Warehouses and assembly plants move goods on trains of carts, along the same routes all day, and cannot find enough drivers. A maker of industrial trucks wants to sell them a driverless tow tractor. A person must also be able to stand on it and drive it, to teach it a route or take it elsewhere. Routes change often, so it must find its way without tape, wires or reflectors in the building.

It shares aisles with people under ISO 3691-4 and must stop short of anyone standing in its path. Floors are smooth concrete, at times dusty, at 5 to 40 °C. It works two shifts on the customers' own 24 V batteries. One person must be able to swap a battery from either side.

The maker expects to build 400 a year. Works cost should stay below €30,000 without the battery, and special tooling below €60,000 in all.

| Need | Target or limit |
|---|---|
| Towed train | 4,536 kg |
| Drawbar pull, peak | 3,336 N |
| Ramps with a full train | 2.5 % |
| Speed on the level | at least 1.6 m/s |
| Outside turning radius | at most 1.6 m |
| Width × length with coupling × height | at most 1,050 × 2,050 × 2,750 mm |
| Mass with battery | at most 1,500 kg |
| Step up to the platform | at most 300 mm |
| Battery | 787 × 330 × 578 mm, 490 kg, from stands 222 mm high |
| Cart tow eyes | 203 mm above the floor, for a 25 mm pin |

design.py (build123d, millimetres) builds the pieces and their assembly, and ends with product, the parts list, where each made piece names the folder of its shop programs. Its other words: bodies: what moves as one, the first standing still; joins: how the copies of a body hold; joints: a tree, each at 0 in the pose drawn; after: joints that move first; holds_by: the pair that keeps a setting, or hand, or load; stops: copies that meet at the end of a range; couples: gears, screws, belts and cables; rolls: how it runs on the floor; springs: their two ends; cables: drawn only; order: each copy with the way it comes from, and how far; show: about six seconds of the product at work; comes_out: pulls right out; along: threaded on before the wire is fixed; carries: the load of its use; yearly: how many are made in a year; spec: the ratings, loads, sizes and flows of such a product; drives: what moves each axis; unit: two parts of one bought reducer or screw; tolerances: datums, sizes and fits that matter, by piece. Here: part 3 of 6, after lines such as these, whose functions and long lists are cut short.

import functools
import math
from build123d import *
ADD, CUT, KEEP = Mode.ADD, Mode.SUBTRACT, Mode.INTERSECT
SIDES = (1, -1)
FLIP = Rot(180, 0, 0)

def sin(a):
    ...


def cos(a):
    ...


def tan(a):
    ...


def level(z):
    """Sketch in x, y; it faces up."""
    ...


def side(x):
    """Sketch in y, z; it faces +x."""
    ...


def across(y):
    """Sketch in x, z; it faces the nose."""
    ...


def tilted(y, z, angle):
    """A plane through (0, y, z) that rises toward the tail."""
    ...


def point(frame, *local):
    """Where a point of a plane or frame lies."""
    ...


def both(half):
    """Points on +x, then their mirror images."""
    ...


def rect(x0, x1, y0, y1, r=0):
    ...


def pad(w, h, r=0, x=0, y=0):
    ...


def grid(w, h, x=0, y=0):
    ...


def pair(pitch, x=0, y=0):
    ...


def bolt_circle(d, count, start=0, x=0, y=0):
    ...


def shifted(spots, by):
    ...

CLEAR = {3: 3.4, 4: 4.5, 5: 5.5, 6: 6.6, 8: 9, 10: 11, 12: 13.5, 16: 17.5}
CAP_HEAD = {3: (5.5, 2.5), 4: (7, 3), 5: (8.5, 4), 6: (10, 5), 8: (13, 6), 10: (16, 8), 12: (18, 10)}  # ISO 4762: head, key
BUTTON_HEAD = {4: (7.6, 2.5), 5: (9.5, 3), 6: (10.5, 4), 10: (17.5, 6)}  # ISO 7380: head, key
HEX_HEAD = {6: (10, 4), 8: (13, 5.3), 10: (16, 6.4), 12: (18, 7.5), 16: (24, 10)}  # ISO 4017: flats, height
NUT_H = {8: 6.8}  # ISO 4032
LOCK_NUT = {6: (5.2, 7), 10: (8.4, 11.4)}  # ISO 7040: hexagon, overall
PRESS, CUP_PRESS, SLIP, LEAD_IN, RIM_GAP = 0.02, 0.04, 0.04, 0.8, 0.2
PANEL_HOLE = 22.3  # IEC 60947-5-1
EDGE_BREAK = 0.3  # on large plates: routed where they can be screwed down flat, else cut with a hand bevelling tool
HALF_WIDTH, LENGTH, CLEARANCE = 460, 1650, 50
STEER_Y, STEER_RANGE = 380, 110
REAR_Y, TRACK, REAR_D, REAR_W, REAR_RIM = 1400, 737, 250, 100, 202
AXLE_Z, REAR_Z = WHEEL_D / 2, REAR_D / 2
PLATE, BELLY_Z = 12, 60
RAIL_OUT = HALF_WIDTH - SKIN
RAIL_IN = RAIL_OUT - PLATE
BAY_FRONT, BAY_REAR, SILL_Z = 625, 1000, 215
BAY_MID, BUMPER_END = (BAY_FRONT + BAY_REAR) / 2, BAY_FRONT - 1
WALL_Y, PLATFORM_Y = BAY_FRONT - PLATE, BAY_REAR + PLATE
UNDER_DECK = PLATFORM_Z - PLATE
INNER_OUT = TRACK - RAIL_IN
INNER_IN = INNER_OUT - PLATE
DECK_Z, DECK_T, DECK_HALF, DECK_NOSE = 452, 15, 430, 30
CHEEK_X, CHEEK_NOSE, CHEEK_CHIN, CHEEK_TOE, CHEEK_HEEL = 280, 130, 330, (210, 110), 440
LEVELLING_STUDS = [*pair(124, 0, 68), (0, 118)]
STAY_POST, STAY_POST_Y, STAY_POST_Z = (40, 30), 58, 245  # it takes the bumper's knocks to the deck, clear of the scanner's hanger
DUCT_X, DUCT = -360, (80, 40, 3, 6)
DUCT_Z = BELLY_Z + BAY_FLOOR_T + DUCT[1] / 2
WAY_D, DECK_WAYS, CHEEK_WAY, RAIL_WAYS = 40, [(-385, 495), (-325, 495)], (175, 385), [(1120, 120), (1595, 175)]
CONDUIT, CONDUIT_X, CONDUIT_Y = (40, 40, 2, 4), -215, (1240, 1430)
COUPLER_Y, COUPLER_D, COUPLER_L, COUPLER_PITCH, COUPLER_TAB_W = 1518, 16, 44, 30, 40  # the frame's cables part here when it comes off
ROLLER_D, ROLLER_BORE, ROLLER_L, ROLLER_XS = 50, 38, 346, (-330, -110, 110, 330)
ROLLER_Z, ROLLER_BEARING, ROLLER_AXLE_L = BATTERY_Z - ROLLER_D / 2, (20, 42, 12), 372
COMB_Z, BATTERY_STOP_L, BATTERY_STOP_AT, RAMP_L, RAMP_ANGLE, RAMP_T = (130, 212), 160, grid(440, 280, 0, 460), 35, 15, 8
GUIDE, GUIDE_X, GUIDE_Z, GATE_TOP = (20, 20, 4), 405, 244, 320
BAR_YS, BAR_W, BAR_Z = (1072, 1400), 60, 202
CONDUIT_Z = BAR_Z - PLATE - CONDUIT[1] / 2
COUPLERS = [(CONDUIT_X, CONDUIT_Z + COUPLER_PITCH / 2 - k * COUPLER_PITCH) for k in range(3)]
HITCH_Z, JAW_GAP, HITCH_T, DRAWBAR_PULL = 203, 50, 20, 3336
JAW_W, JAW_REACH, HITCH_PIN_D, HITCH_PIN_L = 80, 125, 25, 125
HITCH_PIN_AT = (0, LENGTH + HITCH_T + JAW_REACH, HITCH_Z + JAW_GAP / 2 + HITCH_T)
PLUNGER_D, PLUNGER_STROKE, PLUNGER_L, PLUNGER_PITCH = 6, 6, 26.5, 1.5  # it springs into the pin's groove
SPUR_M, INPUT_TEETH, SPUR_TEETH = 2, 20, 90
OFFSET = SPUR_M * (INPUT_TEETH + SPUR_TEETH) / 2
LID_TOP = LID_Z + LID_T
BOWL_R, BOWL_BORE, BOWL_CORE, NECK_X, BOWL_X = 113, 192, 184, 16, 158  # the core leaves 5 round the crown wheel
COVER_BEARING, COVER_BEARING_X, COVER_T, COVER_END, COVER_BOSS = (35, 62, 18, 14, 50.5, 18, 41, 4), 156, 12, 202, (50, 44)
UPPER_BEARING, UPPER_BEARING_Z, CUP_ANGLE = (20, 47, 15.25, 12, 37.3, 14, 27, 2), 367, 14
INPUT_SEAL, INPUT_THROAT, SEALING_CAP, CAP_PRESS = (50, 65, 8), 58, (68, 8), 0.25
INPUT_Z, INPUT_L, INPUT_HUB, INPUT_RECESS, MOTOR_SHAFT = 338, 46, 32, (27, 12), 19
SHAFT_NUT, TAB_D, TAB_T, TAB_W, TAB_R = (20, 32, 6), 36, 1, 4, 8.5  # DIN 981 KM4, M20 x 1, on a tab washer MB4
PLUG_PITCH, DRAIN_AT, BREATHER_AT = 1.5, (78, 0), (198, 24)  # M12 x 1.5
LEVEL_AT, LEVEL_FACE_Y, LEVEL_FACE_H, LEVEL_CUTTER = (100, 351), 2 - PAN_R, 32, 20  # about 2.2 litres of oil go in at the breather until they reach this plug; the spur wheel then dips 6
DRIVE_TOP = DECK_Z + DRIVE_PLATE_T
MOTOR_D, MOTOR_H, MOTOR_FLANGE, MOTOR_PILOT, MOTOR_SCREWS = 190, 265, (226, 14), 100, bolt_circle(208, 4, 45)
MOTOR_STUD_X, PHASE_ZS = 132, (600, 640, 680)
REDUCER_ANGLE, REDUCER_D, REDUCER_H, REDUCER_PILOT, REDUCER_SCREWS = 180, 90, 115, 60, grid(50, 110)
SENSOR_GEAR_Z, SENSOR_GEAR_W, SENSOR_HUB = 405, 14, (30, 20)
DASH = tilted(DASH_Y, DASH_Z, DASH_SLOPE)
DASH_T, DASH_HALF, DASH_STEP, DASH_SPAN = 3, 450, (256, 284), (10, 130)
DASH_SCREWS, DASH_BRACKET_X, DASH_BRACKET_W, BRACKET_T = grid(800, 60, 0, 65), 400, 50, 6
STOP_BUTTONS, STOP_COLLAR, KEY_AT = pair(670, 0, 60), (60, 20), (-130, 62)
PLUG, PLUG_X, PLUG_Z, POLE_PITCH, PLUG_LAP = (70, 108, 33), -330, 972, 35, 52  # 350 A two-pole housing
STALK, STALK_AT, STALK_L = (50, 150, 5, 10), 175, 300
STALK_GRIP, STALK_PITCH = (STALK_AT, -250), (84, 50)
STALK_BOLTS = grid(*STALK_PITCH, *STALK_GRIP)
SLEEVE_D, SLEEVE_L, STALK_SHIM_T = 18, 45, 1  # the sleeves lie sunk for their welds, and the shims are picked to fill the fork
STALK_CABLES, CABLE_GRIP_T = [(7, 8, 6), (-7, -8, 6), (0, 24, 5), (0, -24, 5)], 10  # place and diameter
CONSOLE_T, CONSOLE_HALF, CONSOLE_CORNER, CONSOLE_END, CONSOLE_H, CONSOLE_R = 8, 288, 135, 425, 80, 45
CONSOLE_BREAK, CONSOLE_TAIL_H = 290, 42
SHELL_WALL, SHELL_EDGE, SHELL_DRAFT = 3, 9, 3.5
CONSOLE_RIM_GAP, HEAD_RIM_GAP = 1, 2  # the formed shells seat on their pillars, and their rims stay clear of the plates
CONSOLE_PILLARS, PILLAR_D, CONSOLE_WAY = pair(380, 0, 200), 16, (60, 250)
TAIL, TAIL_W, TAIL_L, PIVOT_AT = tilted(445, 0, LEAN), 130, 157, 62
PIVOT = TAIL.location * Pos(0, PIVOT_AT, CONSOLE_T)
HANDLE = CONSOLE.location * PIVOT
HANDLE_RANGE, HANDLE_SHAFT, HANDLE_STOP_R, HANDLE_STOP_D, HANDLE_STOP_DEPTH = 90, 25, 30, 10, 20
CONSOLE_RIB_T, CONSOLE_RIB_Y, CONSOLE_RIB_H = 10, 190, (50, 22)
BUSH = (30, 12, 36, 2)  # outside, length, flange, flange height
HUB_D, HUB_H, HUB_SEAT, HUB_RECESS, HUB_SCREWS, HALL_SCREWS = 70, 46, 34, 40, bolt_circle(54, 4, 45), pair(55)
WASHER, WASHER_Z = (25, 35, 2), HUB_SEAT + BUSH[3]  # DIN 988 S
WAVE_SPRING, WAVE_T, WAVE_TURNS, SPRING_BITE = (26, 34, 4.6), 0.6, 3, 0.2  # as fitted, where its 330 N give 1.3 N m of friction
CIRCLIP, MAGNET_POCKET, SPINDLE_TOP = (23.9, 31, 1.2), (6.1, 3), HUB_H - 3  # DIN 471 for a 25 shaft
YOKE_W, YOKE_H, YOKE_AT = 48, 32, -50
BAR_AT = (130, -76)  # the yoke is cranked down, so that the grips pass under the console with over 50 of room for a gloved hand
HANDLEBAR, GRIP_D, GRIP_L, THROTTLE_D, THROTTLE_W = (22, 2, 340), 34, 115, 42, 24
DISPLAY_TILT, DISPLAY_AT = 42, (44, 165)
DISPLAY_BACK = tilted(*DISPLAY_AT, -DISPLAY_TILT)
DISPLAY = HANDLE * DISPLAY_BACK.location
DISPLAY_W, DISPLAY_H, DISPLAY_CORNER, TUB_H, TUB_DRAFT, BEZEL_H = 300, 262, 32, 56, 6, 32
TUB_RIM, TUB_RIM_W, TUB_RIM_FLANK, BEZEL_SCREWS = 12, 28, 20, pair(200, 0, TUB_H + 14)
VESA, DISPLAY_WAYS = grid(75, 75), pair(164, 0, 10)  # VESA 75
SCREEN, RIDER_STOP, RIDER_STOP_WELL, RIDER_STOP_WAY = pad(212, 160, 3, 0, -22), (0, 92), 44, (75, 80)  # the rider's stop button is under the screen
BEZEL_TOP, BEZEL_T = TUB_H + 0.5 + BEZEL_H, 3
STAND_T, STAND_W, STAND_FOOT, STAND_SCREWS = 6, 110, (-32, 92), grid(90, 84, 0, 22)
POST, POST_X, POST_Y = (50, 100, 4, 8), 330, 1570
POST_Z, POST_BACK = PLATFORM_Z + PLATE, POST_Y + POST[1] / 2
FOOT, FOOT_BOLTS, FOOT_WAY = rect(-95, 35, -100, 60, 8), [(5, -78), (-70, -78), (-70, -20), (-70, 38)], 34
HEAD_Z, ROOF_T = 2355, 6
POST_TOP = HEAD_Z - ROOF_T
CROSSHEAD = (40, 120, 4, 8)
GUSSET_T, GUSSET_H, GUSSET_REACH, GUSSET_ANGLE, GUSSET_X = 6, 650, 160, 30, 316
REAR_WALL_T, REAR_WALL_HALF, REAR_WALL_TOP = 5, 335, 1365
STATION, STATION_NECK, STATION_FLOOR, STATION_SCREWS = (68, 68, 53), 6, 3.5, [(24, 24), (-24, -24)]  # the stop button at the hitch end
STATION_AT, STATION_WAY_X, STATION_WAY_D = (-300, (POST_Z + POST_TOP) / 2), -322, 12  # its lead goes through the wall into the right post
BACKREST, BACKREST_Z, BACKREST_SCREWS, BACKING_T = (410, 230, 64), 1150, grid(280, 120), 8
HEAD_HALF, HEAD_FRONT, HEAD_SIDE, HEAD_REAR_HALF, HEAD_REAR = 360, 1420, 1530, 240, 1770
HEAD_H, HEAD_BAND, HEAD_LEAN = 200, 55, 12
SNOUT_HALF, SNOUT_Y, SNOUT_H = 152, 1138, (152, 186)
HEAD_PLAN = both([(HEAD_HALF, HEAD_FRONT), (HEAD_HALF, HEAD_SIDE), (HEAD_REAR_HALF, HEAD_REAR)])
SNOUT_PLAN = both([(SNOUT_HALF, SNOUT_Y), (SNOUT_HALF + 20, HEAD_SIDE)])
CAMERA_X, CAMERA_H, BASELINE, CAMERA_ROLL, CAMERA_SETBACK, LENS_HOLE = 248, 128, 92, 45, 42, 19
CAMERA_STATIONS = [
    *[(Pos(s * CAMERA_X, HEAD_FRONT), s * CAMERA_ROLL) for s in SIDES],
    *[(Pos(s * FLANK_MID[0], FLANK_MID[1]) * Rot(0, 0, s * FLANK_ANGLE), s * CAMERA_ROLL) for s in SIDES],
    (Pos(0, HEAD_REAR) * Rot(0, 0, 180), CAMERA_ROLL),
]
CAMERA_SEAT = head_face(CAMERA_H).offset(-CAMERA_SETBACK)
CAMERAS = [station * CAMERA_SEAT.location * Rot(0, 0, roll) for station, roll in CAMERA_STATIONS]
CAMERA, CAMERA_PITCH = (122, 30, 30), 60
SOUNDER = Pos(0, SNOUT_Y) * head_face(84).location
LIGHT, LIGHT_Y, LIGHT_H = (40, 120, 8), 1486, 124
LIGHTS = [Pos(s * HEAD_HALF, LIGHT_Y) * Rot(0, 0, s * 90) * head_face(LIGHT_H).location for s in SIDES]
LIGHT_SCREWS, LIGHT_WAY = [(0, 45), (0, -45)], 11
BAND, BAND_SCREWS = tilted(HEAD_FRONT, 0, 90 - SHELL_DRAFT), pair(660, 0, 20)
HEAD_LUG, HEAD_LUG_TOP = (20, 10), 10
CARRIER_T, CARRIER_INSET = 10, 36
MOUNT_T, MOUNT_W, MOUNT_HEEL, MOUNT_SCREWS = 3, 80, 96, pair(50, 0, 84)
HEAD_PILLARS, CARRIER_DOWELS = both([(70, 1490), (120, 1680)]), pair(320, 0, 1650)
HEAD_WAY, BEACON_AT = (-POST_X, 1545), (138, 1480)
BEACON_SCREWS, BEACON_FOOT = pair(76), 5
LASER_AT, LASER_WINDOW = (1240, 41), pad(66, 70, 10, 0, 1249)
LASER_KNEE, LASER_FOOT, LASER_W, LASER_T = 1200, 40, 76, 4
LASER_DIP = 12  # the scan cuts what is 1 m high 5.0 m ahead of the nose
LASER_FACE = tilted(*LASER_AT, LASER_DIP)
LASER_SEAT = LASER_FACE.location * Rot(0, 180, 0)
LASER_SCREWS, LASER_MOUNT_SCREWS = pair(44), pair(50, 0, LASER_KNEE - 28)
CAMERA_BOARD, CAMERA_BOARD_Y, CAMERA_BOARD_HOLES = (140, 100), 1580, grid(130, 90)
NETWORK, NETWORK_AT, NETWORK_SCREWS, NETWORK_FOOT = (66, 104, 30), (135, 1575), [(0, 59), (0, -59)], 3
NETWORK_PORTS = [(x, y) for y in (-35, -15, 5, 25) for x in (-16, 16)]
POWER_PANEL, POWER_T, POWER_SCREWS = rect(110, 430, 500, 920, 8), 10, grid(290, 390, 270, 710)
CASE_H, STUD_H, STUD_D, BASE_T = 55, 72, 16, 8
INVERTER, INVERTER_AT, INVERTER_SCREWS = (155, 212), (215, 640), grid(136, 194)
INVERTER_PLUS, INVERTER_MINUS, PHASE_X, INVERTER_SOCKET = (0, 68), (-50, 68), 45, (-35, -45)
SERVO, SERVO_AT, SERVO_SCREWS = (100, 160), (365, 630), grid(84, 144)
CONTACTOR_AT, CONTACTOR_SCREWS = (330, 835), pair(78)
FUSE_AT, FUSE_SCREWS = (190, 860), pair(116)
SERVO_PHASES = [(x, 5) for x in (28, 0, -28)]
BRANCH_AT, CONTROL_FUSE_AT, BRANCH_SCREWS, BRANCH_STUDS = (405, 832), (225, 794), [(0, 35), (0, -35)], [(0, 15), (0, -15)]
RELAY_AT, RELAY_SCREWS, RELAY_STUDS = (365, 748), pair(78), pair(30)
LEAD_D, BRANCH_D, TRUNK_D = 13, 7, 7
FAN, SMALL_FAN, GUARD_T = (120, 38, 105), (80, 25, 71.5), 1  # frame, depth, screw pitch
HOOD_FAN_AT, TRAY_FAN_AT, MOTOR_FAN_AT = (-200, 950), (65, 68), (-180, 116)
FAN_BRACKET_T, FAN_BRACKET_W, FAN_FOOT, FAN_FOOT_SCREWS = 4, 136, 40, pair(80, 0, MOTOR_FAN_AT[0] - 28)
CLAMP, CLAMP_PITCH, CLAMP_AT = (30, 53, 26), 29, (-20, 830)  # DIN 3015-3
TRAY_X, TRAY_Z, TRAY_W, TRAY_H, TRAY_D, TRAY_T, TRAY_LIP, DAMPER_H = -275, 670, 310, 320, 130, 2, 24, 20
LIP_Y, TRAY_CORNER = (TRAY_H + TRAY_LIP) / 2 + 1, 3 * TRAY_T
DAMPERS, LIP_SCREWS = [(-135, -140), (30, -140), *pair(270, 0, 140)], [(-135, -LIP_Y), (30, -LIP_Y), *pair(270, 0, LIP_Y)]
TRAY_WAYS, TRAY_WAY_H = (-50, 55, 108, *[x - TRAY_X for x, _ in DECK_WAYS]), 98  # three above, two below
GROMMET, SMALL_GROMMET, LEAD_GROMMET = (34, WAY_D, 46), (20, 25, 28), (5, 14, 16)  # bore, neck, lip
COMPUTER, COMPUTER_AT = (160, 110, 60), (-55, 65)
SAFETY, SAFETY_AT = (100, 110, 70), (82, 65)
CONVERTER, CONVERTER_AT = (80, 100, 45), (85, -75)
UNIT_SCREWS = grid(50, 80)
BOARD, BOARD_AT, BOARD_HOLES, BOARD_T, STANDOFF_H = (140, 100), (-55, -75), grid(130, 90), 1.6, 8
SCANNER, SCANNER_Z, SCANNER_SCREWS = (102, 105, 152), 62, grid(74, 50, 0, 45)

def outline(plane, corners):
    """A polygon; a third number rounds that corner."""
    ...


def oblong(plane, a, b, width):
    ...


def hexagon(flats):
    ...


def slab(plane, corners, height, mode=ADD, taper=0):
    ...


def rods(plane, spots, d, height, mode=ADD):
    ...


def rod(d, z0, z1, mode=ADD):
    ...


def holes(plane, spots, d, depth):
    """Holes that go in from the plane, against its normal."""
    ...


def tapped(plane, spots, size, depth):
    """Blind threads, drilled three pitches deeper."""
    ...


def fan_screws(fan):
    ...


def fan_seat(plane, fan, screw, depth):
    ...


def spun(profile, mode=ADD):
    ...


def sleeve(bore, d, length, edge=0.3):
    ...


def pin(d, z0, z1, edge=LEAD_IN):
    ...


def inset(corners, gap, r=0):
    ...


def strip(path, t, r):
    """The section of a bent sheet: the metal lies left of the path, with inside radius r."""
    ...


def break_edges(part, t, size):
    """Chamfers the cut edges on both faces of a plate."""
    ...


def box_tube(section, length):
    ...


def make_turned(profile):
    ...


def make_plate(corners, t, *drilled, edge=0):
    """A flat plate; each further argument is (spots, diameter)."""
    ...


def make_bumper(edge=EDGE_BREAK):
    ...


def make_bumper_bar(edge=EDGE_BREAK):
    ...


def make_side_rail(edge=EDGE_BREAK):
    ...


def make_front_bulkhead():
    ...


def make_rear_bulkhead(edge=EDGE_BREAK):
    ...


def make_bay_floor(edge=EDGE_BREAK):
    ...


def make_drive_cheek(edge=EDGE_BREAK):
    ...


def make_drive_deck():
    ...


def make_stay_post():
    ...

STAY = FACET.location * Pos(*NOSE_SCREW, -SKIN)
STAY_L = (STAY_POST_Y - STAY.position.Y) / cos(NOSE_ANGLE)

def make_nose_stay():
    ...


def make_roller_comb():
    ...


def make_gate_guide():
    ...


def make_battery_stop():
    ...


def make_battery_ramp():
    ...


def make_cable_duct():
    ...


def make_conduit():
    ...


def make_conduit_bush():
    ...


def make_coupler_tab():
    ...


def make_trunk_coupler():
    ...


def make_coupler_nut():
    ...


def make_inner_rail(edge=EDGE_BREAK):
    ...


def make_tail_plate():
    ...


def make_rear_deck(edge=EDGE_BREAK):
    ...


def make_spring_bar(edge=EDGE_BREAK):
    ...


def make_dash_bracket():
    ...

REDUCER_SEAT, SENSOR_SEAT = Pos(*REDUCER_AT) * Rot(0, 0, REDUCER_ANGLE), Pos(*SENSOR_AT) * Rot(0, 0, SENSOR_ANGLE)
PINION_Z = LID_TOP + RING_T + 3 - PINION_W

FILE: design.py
def make_stalk():
    with BuildPart() as part:
        box_tube(STALK, STALK_L)
        holes(side(STALK[0] / 2), shifted(STALK_BOLTS, (-STALK_AT, STALK_L)), SLEEVE_D, STALK[0])
    return part.part


def make_stalk_sleeve():
    return make_ring(CLEAR[10], SLEEVE_D, SLEEVE_L)


def make_stalk_shim():
    return make_plate(pad(116, 80, 10), STALK_SHIM_T, (grid(*STALK_PITCH), CLEAR[10]))


def make_cable_grip():
    """A slit rubber plug that holds the cables in the stalk's foot."""
    w, h, wall, r = STALK
    with BuildPart() as part:
        slab(level(0), pad(w - 2 * wall, h - 2 * wall, r - wall), CABLE_GRIP_T)
        for x, y, d in STALK_CABLES:
            holes(level(CABLE_GRIP_T), [(x, y)], d, CABLE_GRIP_T)
            slab(level(0), rect(x, w if x > 0 else -w, y - 1, y + 1), CABLE_GRIP_T, CUT)
    return part.part


CONSOLE_PLAN = both([(0, 0), (CONSOLE_HALF, CONSOLE_CORNER), (CONSOLE_HALF, CONSOLE_END)])


def make_console_plate(edge=EDGE_BREAK):
    path = [(0, 0), point(TAIL, 0, 0)[1:], point(TAIL, 0, TAIL_L)[1:]]
    half = [*[(*p, CONSOLE_R) for p in CONSOLE_PLAN[:3]], (TAIL_W / 2, CONSOLE_END, 6), (TAIL_W / 2, 2 * CONSOLE_END)]
    seat = Plane(PIVOT)
    with BuildPart() as part:
        slab(side(-CONSOLE_HALF), strip(path, CONSOLE_T, 8), 2 * CONSOLE_HALF)
        slab(level(0), both(half), CONSOLE_H, KEEP)
        extrude(oblong(level(0), (0, STALK_AT - 30), (0, STALK_AT + 30), 32), CONSOLE_T, mode=CUT)
        break_edges(part, CONSOLE_T, edge)
        holes(level(CONSOLE_T), CONSOLE_PILLARS, CLEAR[6], CONSOLE_T)
        holes(seat, [(0, 0)], BUSH[2] + 0.4, CONSOLE_T)
        holes(seat, HUB_SCREWS, CLEAR[5], CONSOLE_T)
        holes(seat, STAND_SCREWS, CLEAR[6], CONSOLE_T)
    return part.part


def make_console_rib(edge=EDGE_BREAK):
    """It carries the handle's tongue from the stalk; its end is the handle's stop."""
    (deep, shallow), end = CONSOLE_RIB_H, PIVOT_AT - HANDLE_STOP_D / 2
    tongue = [point(TAIL, 0, *p)[1:] for p in ((0, 0), (end, 0), (end, -shallow), (0, -shallow))]
    return make_plate([(CONSOLE_RIB_Y, 0), *tongue, (STALK_AT + STALK[1] / 2, -deep, 20), (CONSOLE_RIB_Y, -deep, 10)], CONSOLE_RIB_T, edge=edge)

@functools.cache
def console_body(wall):
    """The console's outside (wall 0) or inside, run on below its rim."""
    low = CONSOLE_T - 15
    fall = math.degrees(math.atan2(CONSOLE_H - CONSOLE_TAIL_H, CONSOLE_END - CONSOLE_BREAK))
    with BuildPart() as body:
        slab(level(low), inset(CONSOLE_PLAN, wall - 15 * tan(SHELL_DRAFT)), CONSOLE_H - wall - low, taper=SHELL_DRAFT)
        split(bisect_by=tilted(CONSOLE_BREAK, CONSOLE_H, -fall).offset(-wall), keep=Keep.BOTTOM)
        fillet([e for e in body.edges() if abs((e % 0.5).Z) > 0.9], CONSOLE_R - wall)
        fillet(body.edges().filter_by(Axis.X).sort_by(Axis.Z)[-1], 100 - wall)
        walls = [e for f in body.faces() if abs(f.normal_at().Z) < 0.2 for e in f.edges()]
        fillet([e for e in walls if abs((e % 0.5).Z) < 0.9 and e.center().Z > low + 1], SHELL_EDGE - wall)
    return body.part


def make_console_shell():
    with BuildPart() as part:
        add(console_body(0))
        add(console_body(SHELL_WALL), mode=CUT)
        split(bisect_by=level(CONSOLE_T + CONSOLE_RIM_GAP))
        holes(level(CONSOLE_H), CONSOLE_PILLARS, CLEAR[6], SHELL_WALL)
        holes(level(CONSOLE_H), [CONSOLE_WAY], SMALL_GROMMET[1], SHELL_WALL)
    return part.part


def pillar(length):
    with BuildPart() as part:
        rod(PILLAR_D, 0, length)
        tapped(level(length), [(0, 0)], 6, 18)
        tapped(Plane(FLIP), [(0, 0)], 6, 18)
    return part.part


def make_console_pillar():
    return pillar(CONSOLE_H - SHELL_WALL - CONSOLE_T)


def make_head_pillar():
    return pillar(HEAD_H - SHELL_WALL - CARRIER_T)


HANDLE_HOUSING = [(BUSH[0] / 2, 0, 0.5), (HUB_D / 2, 0, 0.5), (HUB_D / 2, HUB_H, 0.5), (HUB_RECESS / 2, HUB_H, 0.5), (HUB_RECESS / 2, HUB_SEAT), (BUSH[0] / 2, HUB_SEAT, 0.5)]


def make_handle_housing():
    with BuildPart() as part:
        spun(HANDLE_HOUSING)
        tapped(Plane(FLIP), HUB_SCREWS, 5, 13)
        tapped(level(HUB_H), HALL_SCREWS, 4, 11)
    return part.part


YOKE_Z, YOKE_BOSS_Z = (YOKE_AT - YOKE_H / 2, YOKE_AT + YOKE_H / 2), BAR_AT[1] - YOKE_H / 2
CLIP_Z, JOURNAL, CROSS_PIN, YOKE_PIN_L = WASHER_Z + WASHER[2], (HANDLE_SHAFT - SLIP) / 2, 5, 45
COLLAR_Z = -BUSH[3] - WASHER[2] - WAVE_SPRING[2]
HANDLE_SPINDLE = [(0, YOKE_Z[0]), (JOURNAL, YOKE_Z[0], LEAD_IN), (JOURNAL, YOKE_Z[1]), (WASHER[1] / 2, YOKE_Z[1], 0.3), (WASHER[1] / 2, COLLAR_Z, 0.3),
                  (JOURNAL, COLLAR_Z), (JOURNAL, SPINDLE_TOP, LEAD_IN), (0, SPINDLE_TOP)]


def make_handle_shaft():
    with BuildPart() as part:
        spun(HANDLE_SPINDLE)
        revolve(outline(Plane.XZ, rect(CIRCLIP[0] / 2, HANDLE_SHAFT, CLIP_Z, CLIP_Z + CIRCLIP[2] + 0.1)), Axis.Z, mode=CUT)
        holes(side(HANDLE_SHAFT), [(0, YOKE_AT)], CROSS_PIN, 2 * HANDLE_SHAFT)
        holes(level(SPINDLE_TOP), [(0, 0)], *MAGNET_POCKET)
    return part.part


def make_friction_washer():
    # its turns lie crest to crest; their waves are drawn straight across
    bore, d, fitted = WAVE_SPRING
    pitch = (fitted + SPRING_BITE) / WAVE_TURNS
    with BuildPart() as part:
        for turn in range(WAVE_TURNS):
            wave = [(k * d / 4 + s, turn * pitch + (pitch - WAVE_T) * ((k + turn) % 2)) for k in range(-2, 3) for s in (-1, 1)]
            slab(across(d / 2), wave + shifted(wave, (0, WAVE_T))[::-1], d)
        add(make_ring(bore, d, 2 * fitted), mode=KEEP)
    return part.part


def make_handle_yoke():
    with BuildPart() as part:
        extrude(oblong(level(YOKE_Z[0]), (0, 0), (0, BAR_AT[0]), YOKE_W), YOKE_H)
        slab(level(YOKE_BOSS_Z), pad(YOKE_W, YOKE_W, 8, 0, BAR_AT[0]), YOKE_Z[1] - YOKE_BOSS_Z)
        rod(HANDLE_SHAFT, *YOKE_Z, CUT)
        chamfer(part.faces().sort_by(Axis.Z)[-1].inner_wires()[0].edges(), LEAD_IN)
        holes(side(YOKE_W / 2), [BAR_AT], HANDLEBAR[0], YOKE_W)
        holes(side(YOKE_W / 2), [(0, YOKE_AT)], CROSS_PIN, YOKE_W)
        holes(across(BAR_AT[0] - YOKE_W / 2), [(0, BAR_AT[1])], CROSS_PIN, YOKE_W)
        holes(level(YOKE_Z[1]), [(0, HANDLE_STOP_R)], HANDLE_STOP_D - CUP_PRESS, HANDLE_STOP_DEPTH)
    return part.part


def make_handlebar():
    d, wall, length = HANDLEBAR
    with BuildPart() as part:
        rod(d - SLIP, -length / 2, length / 2)
        rod(d - 2 * wall, -length / 2, length / 2, CUT)
        holes(side(d), [(0, 0)], CROSS_PIN, 2 * d)
    return part.part


def make_grip(bore):
    with BuildPart() as part:
        r = GRIP_D / 2
        revolve(outline(Plane.XZ, [(bore / 2, 0), (r + 2, 0), (r + 2, 4), (r - 2, 6), (r, GRIP_L / 2, 200), (r - 1, GRIP_L, 6), (0, GRIP_L), (0, GRIP_L - 4), (bore / 2, GRIP_L - 4)]), Axis.Z)
    return part.part


def make_throttle_body():
    with BuildPart() as part:
        spun(sleeve(HANDLEBAR[0], THROTTLE_D, THROTTLE_W, 1))
        rods(side(0), [(0, THROTTLE_W / 2)], 4, THROTTLE_D, CUT)
    return part.part


def make_switch_pod():
    with BuildPart() as part:
        add(make_throttle_body())
        for s in SIDES:
            rods(Plane(Rot(0, 0, 35 * s) * side(THROTTLE_D / 2 - 3).location), [(0, THROTTLE_W / 2)], 14, 8)
    return part.part


def make_bush():
    d, length, flange, lip = BUSH
    return make_turned([(HANDLE_SHAFT / 2, -lip, 0.6), (flange / 2, -lip), (flange / 2, 0), ((d + CUP_PRESS) / 2, 0),
                        ((d + CUP_PRESS) / 2, length, 0.5), (HANDLE_SHAFT / 2, length)])


def make_handle_sensor():
    with BuildPart() as part:
        rod(HUB_D - 4, 0, 4)
        spun(pin(36, 1, 20, 2))
        holes(level(4), HALL_SCREWS, CLEAR[4], 4)
    return part.part


def make_display_stand():
    toe, heel = STAND_FOOT
    knee = (heel, DISPLAY_AT[1] - (heel - DISPLAY_AT[0]) * tan(DISPLAY_TILT))
    with BuildPart() as part:
        slab(side(-STAND_W / 2), strip([(toe, 0), (heel, 0), knee, point(DISPLAY_BACK, 0, -52)[1:]], STAND_T, STAND_T), STAND_W)
        extrude(oblong(level(0), (0, 0), (0, 2 * toe), HUB_D + 4), STAND_T, mode=CUT)
        holes(level(STAND_T), STAND_SCREWS, 6, STAND_T)
        holes(DISPLAY_BACK, VESA, CLEAR[4], STAND_T)
    return part.part


DISPLAY_PLAN = both([(DISPLAY_W / 2 - DISPLAY_CORNER, -DISPLAY_H / 2), (DISPLAY_W / 2, DISPLAY_CORNER - DISPLAY_H / 2),
                     (DISPLAY_W / 2, DISPLAY_H / 2 - DISPLAY_CORNER), (DISPLAY_W / 2 - DISPLAY_CORNER, DISPLAY_H / 2)])


@functools.cache
def display_body(wall):
    """The display shell's outside (wall 0) or inside, run on past its edge; its back lies sunk in a rim."""
    floor = TUB_RIM_W + TUB_RIM * tan(TUB_RIM_FLANK) - wall * tan(45 - TUB_RIM_FLANK / 2)
    with BuildPart() as body:
        slab(Plane(Pos(0, 0, TUB_H + 10) * FLIP), inset(DISPLAY_PLAN, wall - 10 * tan(TUB_DRAFT)), TUB_H + TUB_RIM + 10 - wall, taper=TUB_DRAFT)
        fillet([e for e in body.edges() if e.center().Z < TUB_H], SHELL_EDGE + 3 - wall)
        slab(level(wall - 20), inset(DISPLAY_PLAN, floor - 20 * tan(TUB_RIM_FLANK), 22 + wall), 20, CUT, TUB_RIM_FLANK)
        fillet(body.faces().sort_by(Axis.Z)[0].inner_wires()[0].edges(), 6 - wall)
        fillet([e for e in body.edges() if abs(e.center().Z - wall) < 0.01], 4 + wall)
    return body.part


def make_display_shell():
    with BuildPart() as part:
        add(display_body(0))
        add(display_body(SHELL_WALL), mode=CUT)
        split(bisect_by=level(TUB_H), keep=Keep.BOTTOM)
        holes(level(SHELL_WALL), VESA, CLEAR[4], SHELL_WALL)
        holes(level(SHELL_WALL), DISPLAY_WAYS, 18, SHELL_WALL)
        holes(level(SHELL_WALL), [RIDER_STOP_WAY], LEAD_GROMMET[1], SHELL_WALL)
    return part.part


def make_touch_panel():
    with BuildPart() as part:
        slab(level(BEZEL_TOP - BEZEL_H), inset(DISPLAY_PLAN, 0, 12), BEZEL_H)
        chamfer(part.edges().group_by(Axis.Z)[-1], 8)
        slab(level(TUB_H + BEZEL_H - 2), SCREEN, 3, CUT)
        holes(level(BEZEL_TOP), [RIDER_STOP], PANEL_HOLE, BEZEL_T)
        holes(level(BEZEL_TOP - BEZEL_T), [RIDER_STOP], RIDER_STOP_WELL, BEZEL_H)
        for s in SIDES:
            rods(across(s * DISPLAY_H / 2), BEZEL_SCREWS, 9, -3 * s)  # the bezel's screw heads
        slab(level(SHELL_WALL), pad(200, 130, 10), TUB_H)
        rods(level(SHELL_WALL), DISPLAY_WAYS, 15, -18)
        rods(level(SHELL_WALL), VESA, 4, 12, CUT)
    return part.part


def make_twin_grommet(leads):
    """A split grommet that its hole squeezes onto two cables, each (place, diameter)."""
    with BuildPart() as part:
        add(make_grommet(SMALL_GROMMET, ROOF_T))
        rod(SMALL_GROMMET[1] + CAP_PRESS, -2, ROOF_T + 2)
        for x, d in leads:
            holes(level(ROOF_T + 2), [(x, 0)], d, ROOF_T + 4)
    return part.part


def make_grommet(sizes, t):
    bore, neck, lip = (d / 2 for d in sizes)
    return make_turned([(bore, -2), (lip, -2, 0.8), (lip, 0), (neck, 0), (neck, t), (lip, t), (lip, t + 2, 0.8), (bore, t + 2)])


# ================================================================ frame, backrest and sensor head
def make_post():
    with BuildPart() as part:
        box_tube(POST, POST_TOP - POST_Z)
        rods(across(POST[1] / 2), [(POST_X + STATION_WAY_X, STATION_AT[1] - POST_Z)], STATION_WAY_D, POST[2], CUT)
    return part.part


def make_post_foot():
    return make_plate(FOOT, PLATE, (FOOT_BOLTS, CLEAR[12]), ([(0, 0)], FOOT_WAY))


def make_foot_bush():
    r = FOOT_WAY / 2
    return make_turned([(r - 3, -2, 1), (r + 3, -2), (r + 3, 0), (r, 0), (r, 2 * PLATE + 2, 1), (r - 3, 2 * PLATE + 2, 1)])


def make_crosshead():
    with BuildPart() as part:
        box_tube(CROSSHEAD, 2 * POST_X - POST[0])
        holes(across(-CROSSHEAD[1] / 2), [(0, 40)], 6.6, CROSSHEAD[2])  # vent
    return part.part


def make_gusset(edge=EDGE_BREAK):
    return make_plate([(0, 0), (0, -GUSSET_H), (8, -GUSSET_H), (GUSSET_REACH, 0)], GUSSET_T, edge=edge)


def make_rear_wall():
    corners = rect(-REAR_WALL_HALF, REAR_WALL_HALF, POST_Z + 8, REAR_WALL_TOP, 6)
    return make_plate(corners, REAR_WALL_T, (shifted(BACKREST_SCREWS, (0, BACKREST_Z)), CLEAR[6]),
                      (shifted(STATION_SCREWS, STATION_AT), 4), ([(STATION_WAY_X, STATION_AT[1])], STATION_WAY_D))


def make_stop_station():
    """Its back lies on z = 0, and a sleeve leads its cable through wall and post."""
    w, h, d = STATION
    way, reach = [(STATION_WAY_X - STATION_AT[0], 0)], REAR_WALL_T + POST[2] + 2
    with BuildPart() as part:
        slab(level(0), pad(w, h, 6), -d)
        fillet(part.edges().group_by(Axis.Z)[0], 3)
        rod(28, -d - STATION_NECK, -d)
        rods(level(0), way, STATION_WAY_D - 3, reach)
        rods(level(0), way, 6, reach, CUT)
        holes(level(0), STATION_SCREWS, CLEAR[4], d)
        holes(level(-STATION_FLOOR), STATION_SCREWS, 10, d)
    return part.part


def make_backrest_plate():
    return make_plate(pad(BACKREST[0] - 30, BACKREST[1] - 30, 25), BACKING_T, (BACKREST_SCREWS, 6))


def make_backrest():
    w, h, t = BACKREST
    with BuildPart() as part:
        slab(level(0), pad(w, h), t, taper=4)
        fillet([e for e in part.edges() if abs((e % 0.5).Z) > 0.9], 40)
        fillet(part.faces().sort_by(Axis.Z)[-1].edges(), 26)
    return part.part


def make_roof_plate():
    half = [(SNOUT_HALF, SNOUT_Y, SHELL_EDGE), (SNOUT_HALF + 15, HEAD_FRONT, 3), (HEAD_HALF, HEAD_FRONT, SHELL_EDGE), (HEAD_HALF, POST_BACK + 5, SHELL_EDGE),
            (GUSSET_X + 8, POST_BACK + 5), (HEAD_REAR_HALF + 4, HEAD_REAR, SHELL_EDGE)]
    with BuildPart() as part:
        add(make_plate(both(half), ROOF_T, (HEAD_PILLARS, CLEAR[6]), (CARRIER_DOWELS, 6.1), ([HEAD_WAY], SMALL_GROMMET[1]),
                       ([BEACON_AT], 11), (LASER_MOUNT_SCREWS + shifted(BEACON_SCREWS, BEACON_AT), 5)))
        slab(level(0), LASER_WINDOW, ROOF_T, CUT)
    return part.part


def head_block(plan, wall, top):
    """An upright band under leaning faces, cut off by a plane and rounded."""
    lean = wall / cos(HEAD_LEAN) + HEAD_BAND * tan(SHELL_DRAFT) - (HEAD_BAND + 15) * tan(HEAD_LEAN)
    with BuildPart() as body:
        slab(level(-15), inset(plan, wall - 15 * tan(SHELL_DRAFT)), HEAD_H + 30, taper=SHELL_DRAFT)
        slab(level(-15), inset(plan, lean), HEAD_H + 30, KEEP, taper=HEAD_LEAN)
        split(bisect_by=top.offset(-wall), keep=Keep.BOTTOM)
        fillet([e for e in body.edges() if e.center().Z > 0], SHELL_EDGE - wall)
    return body.part


@functools.cache
def head_body(wall):
    """The head's outside (wall 0) or inside, run on below its rim."""
    rise = math.degrees(math.atan2(SNOUT_H[1] - SNOUT_H[0], HEAD_FRONT - SNOUT_Y))
    with BuildPart() as body:
        add(head_block(HEAD_PLAN, wall, level(HEAD_H)))
        add(head_block(SNOUT_PLAN, wall, tilted(SNOUT_Y, SNOUT_H[0], rise)))
        fillet([e for e in body.edges(Select.NEW) if e.center().Z > 0], SHELL_WALL + wall)
    return body.part


def make_head_shell():
    with BuildPart() as part:
        add(head_body(0))
        add(head_body(SHELL_WALL), mode=CUT)
        split(bisect_by=level(HEAD_RIM_GAP))
        holes(level(HEAD_H), HEAD_PILLARS, CLEAR[6], SHELL_WALL)
        for camera in CAMERAS:
            holes(Plane(camera).offset(CAMERA_SETBACK + 1), pair(BASELINE), LENS_HOLE, SHELL_WALL + 2)
        holes(Plane(SOUNDER).offset(1), [(0, 0)], PANEL_HOLE, SHELL_WALL + 2)
        for light in LIGHTS:
            holes(Plane(light).offset(1), LIGHT_SCREWS, CLEAR[4], SHELL_WALL + 2)
            holes(Plane(light).offset(1), [(0, 0)], LIGHT_WAY, SHELL_WALL + 2)
        holes(BAND.offset(1), BAND_SCREWS, CLEAR[6], SHELL_WALL + 2)
    return part.part


LUG_DEPTH = SHELL_WALL * cos(SHELL_DRAFT) + HEAD_LUG[1] / 2
LUG_FOOT = LUG_DEPTH * tan(SHELL_DRAFT) - BAND_SCREWS[0][1]


def make_head_lug():
    """It leans with the shell's band; its thread lies on z."""
    w, t = HEAD_LUG
    with BuildPart() as part:
        slab(side(-w / 2), [(HEAD_LUG_TOP, -t / 2), (HEAD_LUG_TOP, t / 2), *[(LUG_FOOT - s * t / 2 * tan(SHELL_DRAFT), s * t / 2) for s in SIDES]], w)
        holes(level(t / 2), [(0, 0)], 6, t)
    return part.part


def make_status_light():
    w, h, t = LIGHT
    with BuildPart() as part:
        slab(level(0), pad(w, h, 6), t)
        fillet(part.edges().group_by(Axis.Z)[-1], 3)
        rod(LIGHT_WAY - 1, -10, 0)
        rods(level(0), LIGHT_SCREWS, 4, 6, CUT)
    return part.part


def make_camera_carrier():
    mounts = [point(station, *p)[:2] for station, _ in CAMERA_STATIONS for p in MOUNT_SCREWS]
    return make_plate(inset(HEAD_PLAN, CARRIER_INSET, 10), CARRIER_T, (mounts, 5), (HEAD_PILLARS, CLEAR[6]), (CARRIER_DOWELS, 6),
                      ([BEACON_AT], 20), (shifted(CAMERA_BOARD_HOLES, (0, CAMERA_BOARD_Y)), 3), (shifted(NETWORK_SCREWS, NETWORK_AT), 5))


def make_camera_mount():
    top = point(CAMERA_SEAT, 0, 34)[1:]
    knee = (top[0] - (top[1] - CARRIER_T) * tan(HEAD_LEAN), CARRIER_T)
    with BuildPart() as part:
        slab(side(-MOUNT_W / 2), strip([top, knee, (MOUNT_HEEL, CARRIER_T)], MOUNT_T, 4), MOUNT_W)
        holes(level(CARRIER_T + MOUNT_T), MOUNT_SCREWS, CLEAR[5], MOUNT_T)
        holes(CAMERA_SEAT, bolt_circle(CAMERA_PITCH, 4, CAMERA_ROLL), CLEAR[4], MOUNT_T)
        holes(CAMERA_SEAT, [(0, 0)], 18, MOUNT_T)
    return part.part


def make_stereo_camera():
    w, h, d = CAMERA
    with BuildPart() as part:
        slab(level(0), pad(w, h, 12), d)
        rods(level(d), pair(BASELINE), 22, 7)
        holes(level(d + 7), pair(BASELINE), 15, 2)
        rod(14, -12, 0)
        rods(level(0), pair(CAMERA_PITCH), 4, 10, CUT)
    return part.part


def make_laser_mount():
    knee = (LASER_KNEE, LASER_AT[1] - (LASER_AT[0] - LASER_KNEE) * tan(LASER_DIP))
    path = [(LASER_KNEE - LASER_FOOT, 0), (LASER_KNEE, 0), knee, point(LASER_FACE, 0, 30)[1:]]
    with BuildPart() as part:
        slab(side(-LASER_W / 2), strip(path, LASER_T, 4), LASER_W)
        holes(level(LASER_T), LASER_MOUNT_SCREWS, CLEAR[5], LASER_T)
        holes(Plane(LASER_SEAT), LASER_SCREWS, CLEAR[5], LASER_T)
    return part.part


def make_upper_laser():
    with BuildPart() as part:
        slab(level(0), pad(60, 60, 8), 46)
        spun([(0, 46), (28, 46), (23, 76), (25, 76), (25, 84, 3), (0, 84)])
        rods(across(42), [(0, 25)], 14, 14)
        rods(level(0), LASER_SCREWS, 5, 10, CUT)
    return part.part


def make_beacon():
    with BuildPart() as part:
        revolve(outline(Plane.XZ, [(0, -14), (5, -14), (5, 0), (32, 0), (32, 22), (30, 22), (26, 72, 16), (0, 72)]), Axis.Z)
        extrude(oblong(level(0), *BEACON_SCREWS, 14), BEACON_FOOT)
        holes(level(BEACON_FOOT), BEACON_SCREWS, CLEAR[5], BEACON_FOOT)
    return part.part


def make_camera_board():
    return make_plate(pad(*CAMERA_BOARD), BOARD_T, (CAMERA_BOARD_HOLES, 3.2))


def make_ethernet_switch():
    w, length, h = NETWORK
    with BuildPart() as part:
        slab(level(0), pad(w, length, 3), h)
        extrude(oblong(level(0), *NETWORK_SCREWS, 16), NETWORK_FOOT)
        holes(level(NETWORK_FOOT), NETWORK_SCREWS, CLEAR[5], NETWORK_FOOT)
        for port in NETWORK_PORTS:
            slab(level(h), pad(14, 16, 1, *port), 2)
    return part.part


def make_hex_standoff():
    with BuildPart() as part:
        slab(level(0), hexagon(5.5), 10)
        rod(3, -6, 0)
        rod(3, 3, 10, CUT)
    return part.part


# ================================================================ electrics under the hood
POWER_UNITS = [(INVERTER_SCREWS, INVERTER_AT), (SERVO_SCREWS, SERVO_AT), (CONTACTOR_SCREWS, CONTACTOR_AT), (FUSE_SCREWS, FUSE_AT),
               (BRANCH_SCREWS, BRANCH_AT), (BRANCH_SCREWS, CONTROL_FUSE_AT), (RELAY_SCREWS, RELAY_AT)]
POWER_TAPS = [p for spots, centre in POWER_UNITS for p in shifted(spots, centre)]
TRAY_UNIT_SCREWS = [p for centre in (COMPUTER_AT, SAFETY_AT, CONVERTER_AT) for p in shifted(UNIT_SCREWS, centre)]
TRAY_GROMMETS = [across(TRAY_H / 2 if k < 3 else TRAY_T - TRAY_H / 2).location * Pos(x, TRAY_WAY_H) for k, x in enumerate(TRAY_WAYS)]
TRAY_FAN = side(TRAY_W / 2).location * Pos(*TRAY_FAN_AT)
MOTOR_FAN = across(MOTOR_FAN_AT[0]).location * Pos(0, MOTOR_FAN_AT[1]) * FLIP


def make_power_panel():
    return make_plate(POWER_PANEL, POWER_T, (POWER_SCREWS, CLEAR[8]), (POWER_TAPS, 6))


def power_unit(base, case, screws, studs):
    slab(level(0), pad(*base, 5), BASE_T)
    slab(level(0), pad(*case, 8), CASE_H)
    rods(level(CASE_H), studs, STUD_D, STUD_H - CASE_H)
    holes(level(BASE_T), screws, CLEAR[6], BASE_T)


def make_traction_inverter():
    phases = [(PHASE_X, z - INVERTER_AT[1]) for z in PHASE_ZS]
    with BuildPart() as part:
        power_unit(INVERTER, (INVERTER[0] - 4, INVERTER[1] - 36), INVERTER_SCREWS, [INVERTER_PLUS, INVERTER_MINUS, *phases])
        slab(level(CASE_H), pad(56, 24, 4, *INVERTER_SOCKET), STUD_H - CASE_H)
    return part.part


def make_steering_inverter():
    with BuildPart() as part:
        power_unit(SERVO, (SERVO[0] - 4, SERVO[1] - 34), SERVO_SCREWS, pair(50, 0, 45) + SERVO_PHASES)
        slab(level(CASE_H), pad(76, 24, 4, 0, -35), STUD_H - CASE_H)
    return part.part


def make_contactor():
    with BuildPart() as part:
        power_unit((96, 40), (60, 90), CONTACTOR_SCREWS, [(0, 25), (0, -25)])
    return part.part


def make_main_fuse():
    with BuildPart() as part:
        power_unit((132, 36), (98, 32), FUSE_SCREWS, pair(70))
    return part.part


def make_branch_fuse():
    with BuildPart() as part:
        power_unit((28, 86), (26, 52), BRANCH_SCREWS, BRANCH_STUDS)
    return part.part


def make_steering_contactor():
    with BuildPart() as part:
        power_unit((96, 36), (56, 44), RELAY_SCREWS, RELAY_STUDS)
    return part.part


def make_fan(fan):
    # frame, hub and blades are one solid
    size, depth, _ = fan
    with BuildPart() as part:
        slab(level(0), pad(size, size, 5), depth)
        fan_seat(level(depth), fan, CLEAR[4], depth)
        rod(0.4 * size, 2, depth - 2)
        for tip in bolt_circle(size - 6, 7):
            extrude(oblong(level(5), (0, 0), tip, 3), depth - 10)
    return part.part


def make_fan_guard():
    with BuildPart() as part:
        add(make_plate(pad(FAN[0], FAN[0], 5), GUARD_T, (fan_screws(FAN), CLEAR[4])))
        for y in range(-48, 49, 8):
            extrude(oblong(level(0), *pair(2 * math.sqrt((FAN[0] / 2 - 7) ** 2 - y ** 2), 0, y), 6.5), GUARD_T, mode=CUT)
    return part.part


def make_fan_bracket():
    y, h = MOTOR_FAN_AT
    with BuildPart() as part:
        slab(side(-FAN_BRACKET_W / 2), strip([(y - FAN_FOOT, 0), (y, 0), (y, h + FAN_BRACKET_W / 2)], FAN_BRACKET_T, FAN_BRACKET_T), FAN_BRACKET_W)
        fan_seat(Plane(MOTOR_FAN), FAN, 4, FAN_BRACKET_T)
        holes(level(FAN_BRACKET_T), FAN_FOOT_SCREWS, CLEAR[6], FAN_BRACKET_T)
    return part.part


def make_lead_clamp():
    w, h, d = CLAMP
    with BuildPart() as part:
        slab(level(0), pad(w, h, 3), d)
        holes(side(w / 2), pair(CLAMP_PITCH, 0, d / 2), LEAD_D, w)
        rod(CLEAR[8], 0, d, CUT)
    return part.part


def make_electronics_tray():
    half = [(TRAY_H / 2, 0), (TRAY_H / 2, TRAY_D - TRAY_T), (TRAY_H / 2 + TRAY_LIP, TRAY_D - TRAY_T)]
    flank = [(TRAY_W / 2, 0), (TRAY_W / 2, TRAY_D - 1)]
    with BuildPart() as part:
        slab(side(TRAY_CORNER - TRAY_W / 2), strip(both(half)[3:] + half, TRAY_T, TRAY_T), TRAY_W - 2 * TRAY_CORNER)
        slab(across(TRAY_H / 2 - TRAY_CORNER), strip(both(flank)[2:] + flank, TRAY_T, TRAY_T), TRAY_H - 2 * TRAY_CORNER)
        fan_seat(Plane(TRAY_FAN), SMALL_FAN, 5.4, TRAY_T)
        for y in range(-120, 121, 15):
            extrude(oblong(side(-TRAY_W / 2), (y, 25), (y, 85), 6), TRAY_T, mode=CUT)  # air inlet
        holes(level(TRAY_T), DAMPERS, CLEAR[6], TRAY_T)
        holes(level(TRAY_T), TRAY_UNIT_SCREWS, CLEAR[4], TRAY_T)
        holes(level(TRAY_T), shifted(BOARD_HOLES, BOARD_AT), 4.2, TRAY_T)  # self-clinching standoffs
        holes(level(TRAY_D), LIP_SCREWS, 5.4, TRAY_T)  # self-clinching nuts
        for place in TRAY_GROMMETS:
            rods(Plane(place), [(0, 0)], GROMMET[1], TRAY_T, CUT)
    return part.part


def make_electronics_cover():
    return make_plate(pad(TRAY_W, TRAY_H + 2 * TRAY_LIP, 6), TRAY_T, (LIP_SCREWS, CLEAR[4]))


def make_tray_unit(size, fins=0):
    """A boxed unit that is screwed to the tray from behind; its sockets face the cover."""
    w, h, d = size
    with BuildPart() as part:
        slab(level(0), pad(w, h, 4), d - 8)
        slab(level(0), pad(w - 16, 60, 2), d)
        for k in range(fins):
            for s in SIDES:
                slab(level(d - 8), pad(5, 20, 0, (k - (fins - 1) / 2) * 12, s * (h / 2 - 10)), -12, CUT)
        rods(level(0), UNIT_SCREWS, 4, 10, CUT)
    return part.part


def make_vehicle_board():
    return make_plate(pad(*BOARD), BOARD_T, (BOARD_HOLES, 3.2))


def make_rubber_mount():
    with BuildPart() as part:
        rod(20, -DAMPER_H, 0)
        rod(6, -DAMPER_H - 10, 12)
    return part.part


def make_safety_scanner():
    w, d, h = SCANNER
    with BuildPart() as part:
        slab(level(0), both([(w / 2, -d / 2, 40), (w / 2, d / 2, 4)]), 92)
        spun([(0, 92), (36, 92), (46, h - 14), (47, h - 14), (47, h, 3), (0, h)])
        rods(across(d / 2), SCANNER_SCREWS, 5, 10, CUT)
    return part.part


def make_horn():
    return make_turned([(0, -14), (4, -14), (4, 0), (22, 0), (25, 22), (46, 26), (46, 36, 2), (30, 42), (0, 42)])


# ================================================================ standard parts
def shank(d, length):
    spun([(0, -length), (d / 2, -length, min(0.12 * d, 0.6)), (d / 2, 0), (0, 0)])


@functools.cache
def make_cap_screw(d, length):
    head, key = CAP_HEAD[d]
    with BuildPart() as part:
        shank(d, length)
        spun([(0, 0), (head / 2, 0), (head / 2, d, d / 10), (0, d)])
        slab(level(d), hexagon(key), -0.55 * d, CUT)
    return part.part


@functools.cache
def make_button_screw(d, length):
    head, key = BUTTON_HEAD[d]
    with BuildPart() as part:
        shank(d, length)
        spun([(0, 0), (head / 2, 0), (head / 2, 0.08 * d), (0.45 * head, 0.22 * d), (0.23 * head, 0.55 * d), (0, 0.55 * d)])
        slab(level(0.55 * d), hexagon(key), -0.35 * d, CUT)
    return part.part


@functools.cache
def make_hex_bolt(d, length):
    with BuildPart() as part:
        shank(d, length)
        slab(level(0), hexagon(HEX_HEAD[d][0]), HEX_HEAD[d][1])
    return part.part


def make_nut(d):
    return make_plate(hexagon(HEX_HEAD[d][0]), NUT_H[d], ([(0, 0)], d))


def make_lock_nut(d):
    flats, (body, height) = HEX_HEAD[d][0], LOCK_NUT[d]
    with BuildPart() as part:
        slab(level(0), hexagon(flats), body)
        rod(0.9 * flats, body, height)
        rod(d, 0, height, CUT)
    return part.part


def make_shaft_nut():
    _, d, h = SHAFT_NUT
    with BuildPart() as part:
        spun([(SHAFT_NUT[0] / 2, 0), (d / 2, 0, 2.5), (d / 2, h, 0.5), (SHAFT_NUT[0] / 2, h)])
        for x, y in bolt_circle(d, 4):
            slab(level(0), pad(TAB_W, TAB_W, 0, x, y), h, CUT)
    return part.part


def make_tab_washer():
    r, half = (SHAFT_NUT[1] - TAB_W) / 2, TAB_W / 2 - 0.1
    with BuildPart() as part:
        add(make_ring(SHAFT_NUT[0] + 0.1, TAB_D, TAB_T))  # the unbent tabs are drawn as a full ring
        slab(level(0), rect(TAB_R, r + TAB_T, -half, half), TAB_T)
        slab(level(0), rect(r, r + TAB_T, -half, half), SHAFT_NUT[2])
    return part.part


def make_set_screw(d, length):
    with BuildPart() as part:
        shank(d, length)
        slab(level(0), hexagon(d / 2), -d / 2, CUT)
    return part.part


def make_dowel(d, length):
    return make_turned(pin(d, 0, length, d / 10))


def make_ring(bore, d, height, z=0):
    with BuildPart() as part:
        rod(d, z, z + height)
        rod(bore, z, z + height, CUT)
    return part.part


def make_clip(bore, d, t, mouth):
    with BuildPart() as part:
        add(make_ring(bore, d, t))
        slab(level(0), rect(0, d, -mouth / 2, mouth / 2), t, CUT)
    return part.part


def make_clinch_nut():
    return make_turned([(2, -0.9), (2.7, -0.9), (2.7, 0), (3.95, 0), (3.95, 2), (2, 2)])


def race(bearing):
    return bearing[0] + 0.42 * (bearing[1] - bearing[0])


def make_inner_ring(bearing):
    return make_turned(sleeve(bearing[0], race(bearing) - 0.1, bearing[2], 0.6))


def make_outer_ring(bearing):
    return make_turned(sleeve(race(bearing), bearing[1], bearing[2], 0.6))


def make_cup(bearing):
    _, d, _, width, small, *_ = bearing
    return make_turned([(small / 2, 0), (d / 2, 0, 0.6), (d / 2, width, 0.3), (small / 2 + width * tan(CUP_ANGLE), width)])

def make_cone(bearing):
    # inner ring, rollers and cage are one solid
    bore, _, width, cup, small, cone, shoulder, room = bearing
    r, cage = small / 2 - 0.05, shoulder / 2 + 1
    return make_turned([(bore / 2, width - cone, 0.6), (cage, width - cone), (cage, -room / 2), (r - 2, -room / 2), (r + tan(CUP_ANGLE), 1),
                        (r + cup * tan(CUP_ANGLE), cup), (r - 2, width), (bore / 2, width, 0.6)])


def make_lip_seal(bore, seat, w):
    r = (seat + CAP_PRESS) / 2
    return make_turned([(bore / 2, 0), (r, 0, 0.5), (r, w, 0.5), (r - 2, w), (r - 2, 2), (bore / 2 + 2, 2), (bore / 2 + 2, w - 1), (bore / 2, w - 1)])


# ================================================================ placing
def at(frame, spots, piece):
    """Copies of a piece at spots of a plane or frame."""
    return [(frame.location if isinstance(frame, Plane) else frame) * Pos(*p) * piece for p in spots]


def each(frames, piece, offset=Location()):
    return [frame * offset * piece for frame in frames]


def on_sides(x, spots, outward=1):
    """Frames at (y, z) on both sides of the vehicle, facing out or in."""
    return [Pos(s * x, *p) * Rot(0, 90 * s * outward, 0) for s in SIDES for p in spots]


def behind(frame, spots, depth):
    """Frames on the far face of a plate, facing away from it."""
    return [(frame.location if isinstance(frame, Plane) else frame) * Pos(*p, -depth) * FLIP for p in spots]


def up(z):
    return Pos(0, 0, z)


DRIVE = Pos(0, STEER_Y)
AXLE = DRIVE * up(AXLE_Z) * Rot(0, 90, 0)
BEVEL = DRIVE * Pos(OFFSET, 0)
ROTOR = DRIVE * Rot(0, 0, 180 / INPUT_TEETH)
MOTOR = DRIVE * up(DRIVE_TOP)
BRAKE = MOTOR * up(MOTOR_H)
REDUCER, SENSOR = DRIVE * REDUCER_SEAT, DRIVE * SENSOR_SEAT
STEER_MOTOR = REDUCER * up(DRIVE_TOP + REDUCER_H)
PINION_ENDS = [REDUCER * up(PINION_Z) * FLIP, ROTOR * up(INPUT_Z + INPUT_RECESS[1]) * FLIP]
SENSOR_FACE = SENSOR * up(SENSOR_GEAR_Z) * FLIP
OIL_PLUGS = [AXLE * Pos(*DRAIN_AT, BOWL_X + COVER_T), DRIVE * across(LEVEL_FACE_Y).location * Pos(*LEVEL_AT), DRIVE * Pos(*BREATHER_AT, LID_TOP)]
REAR_WHEELS = [Pos(s * TRACK / 2, REAR_Y, REAR_Z) * Rot(0, 0, 90 - 90 * s) * side(0).location for s in SIDES]
LEVELLING_SEATS = [*behind(level(DECK_Z), LEVELLING_STUDS, DECK_T), *at(level(DECK_Z), LEVELLING_STUDS, Location())]
ROLLERS = [across(BAY_MID).location * Pos(x, ROLLER_Z) for x in ROLLER_XS]
BAY_SIDES = [Pos(0, BAY_MID) * Rot(0, 0, 90 - 90 * s) for s in SIDES]
BATTERY_STOPS = [bay * Pos(x, BAY_FRONT - BAY_MID, z) for bay in BAY_SIDES for x, z in BATTERY_STOP_AT]
GUIDES = [bay * Pos(*p) for bay in BAY_SIDES for p in pair(2 * GUIDE_X, 0, BAY_FRONT - BAY_MID)]
BAR = HANDLE * Pos(0, *BAR_AT) * side(0).location
GRIP_AT = HANDLEBAR[2] / 2 + 4 - GRIP_L
TWIST = BAR * FLIP * up(GRIP_AT + 0.5 - THROTTLE_W)
POD = BAR * up(GRIP_AT - 0.5 - THROTTLE_W)
PLUNGER = Pos(*HITCH_PIN_AT) * up(-HITCH_T / 2) * side(JAW_W / 2 - PLUNGER_L).location
STOP_SEATS = [*at(DASH.offset(DASH_T), STOP_BUTTONS, Location()), DISPLAY * Pos(*RIDER_STOP, BEZEL_TOP)]
REAR_STOP = across(POST_BACK + REAR_WALL_T).location * Pos(*STATION_AT)
HEAD = up(HEAD_Z)
HEAD_FIXINGS = [*at(HEAD * up(HEAD_H), HEAD_PILLARS, Location()), *at(HEAD * BAND.location, BAND_SCREWS, Location())]
LASER = HEAD * LASER_SEAT
SOCKET = across(WALL_Y).location * Pos(PLUG_X, PLUG_Z)
HOOD_FAN = across(WALL_Y - GUARD_T).location * Pos(*HOOD_FAN_AT)
GUSSETS = [Pos(s * GUSSET_X, POST_BACK + GUSSET_T / 2 * sin(GUSSET_ANGLE), POST_TOP) * Rot(0, 0, s * GUSSET_ANGLE) * side(-GUSSET_T / 2).location for s in SIDES]

if __name__ == "__main__":
    assembly = Compound(children=[
        *each([side(x).location for x in (RAIL_IN, -RAIL_OUT)], make_side_rail()),  # Side rail
        across(BAY_FRONT).location * make_front_bulkhead(),  # Front bulkhead-1
        across(PLATFORM_Y).location * make_rear_bulkhead(),  # Rear bulkhead-1
        Pos(0, BAY_MID, BELLY_Z) * make_bay_floor(),  # Bay floor-1
        across(BAY_REAR).location * Pos(DUCT_X, DUCT_Z) * make_cable_duct(),  # Cable duct-1
        *each([across(y).location for y in (BAY_FRONT + PLATE, BAY_REAR)], make_roller_comb()),  # Roller comb
        *each(GUIDES, make_gate_guide(), up(GUIDE_Z)),  # Gate guide
        *each(GUIDES, make_battery_ramp(), up(GATE_TOP)),  # Battery ramp
        *each(BATTERY_STOPS, make_battery_stop()),  # Battery stop
        *each([side(x).location for x in (CHEEK_X, -CHEEK_X - PLATE)], make_drive_cheek()),  # Drive cheek
        up(DECK_Z - DECK_T) * make_drive_deck(),  # Drive deck-1
        Pos(point(STAY, 0, 0, -STAY_L)[0], STAY_POST_Y + STAY_POST[1] / 2, STAY_POST_Z) * make_stay_post(),  # Stay post-1
        STAY * make_nose_stay(),  # Nose stay-1
        *at(level(0), pair(2 * DASH_BRACKET_X), make_dash_bracket()),  # Dash bracket
        *each([side(x).location for x in (INNER_IN, -INNER_OUT)], make_inner_rail()),  # Inner rail
        *[Pos(0, y, BAR_Z - PLATE) * make_spring_bar() for y in BAR_YS],  # Spring bar
        across(CONDUIT_Y[1]).location * Pos(CONDUIT_X, CONDUIT_Z) * make_conduit(),  # Conduit-1
        *each([Pos(CONDUIT_X, y, CONDUIT_Z) * Rot(90 * s, 0, 0) for y, s in zip(CONDUIT_Y, SIDES)], make_conduit_bush()),  # Conduit bush
        across(LENGTH).location * make_tail_plate(),  # Tail plate-1
        up(UNDER_DECK) * make_rear_deck(),  # Rear deck-1
        *each([side(-CHEEK_X - PLATE).location * Pos(*CHEEK_WAY), *at(side(-INNER_OUT), RAIL_WAYS, Location()), side(CHEEK_X).location * Pos(*CHEEK_WAY)], make_grommet(GROMMET, PLATE)),  # Chassis grommet
        *at(level(DECK_Z - DECK_T), DECK_WAYS, make_grommet(GROMMET, DECK_T)),  # Deck grommet
        across(COUPLER_Y + BRACKET_T).location * make_coupler_tab(),  # Coupler tab-1
        *at(across(COUPLER_Y), COUPLERS, make_trunk_coupler()),  # Trunk coupler
        *each(behind(across(COUPLER_Y), COUPLERS, BRACKET_T), make_coupler_nut()),  # Coupler nut

        Location() * make_bumper(),  # Bumper-1
        Location() * make_bumper_bar(),  # Bumper bar-1
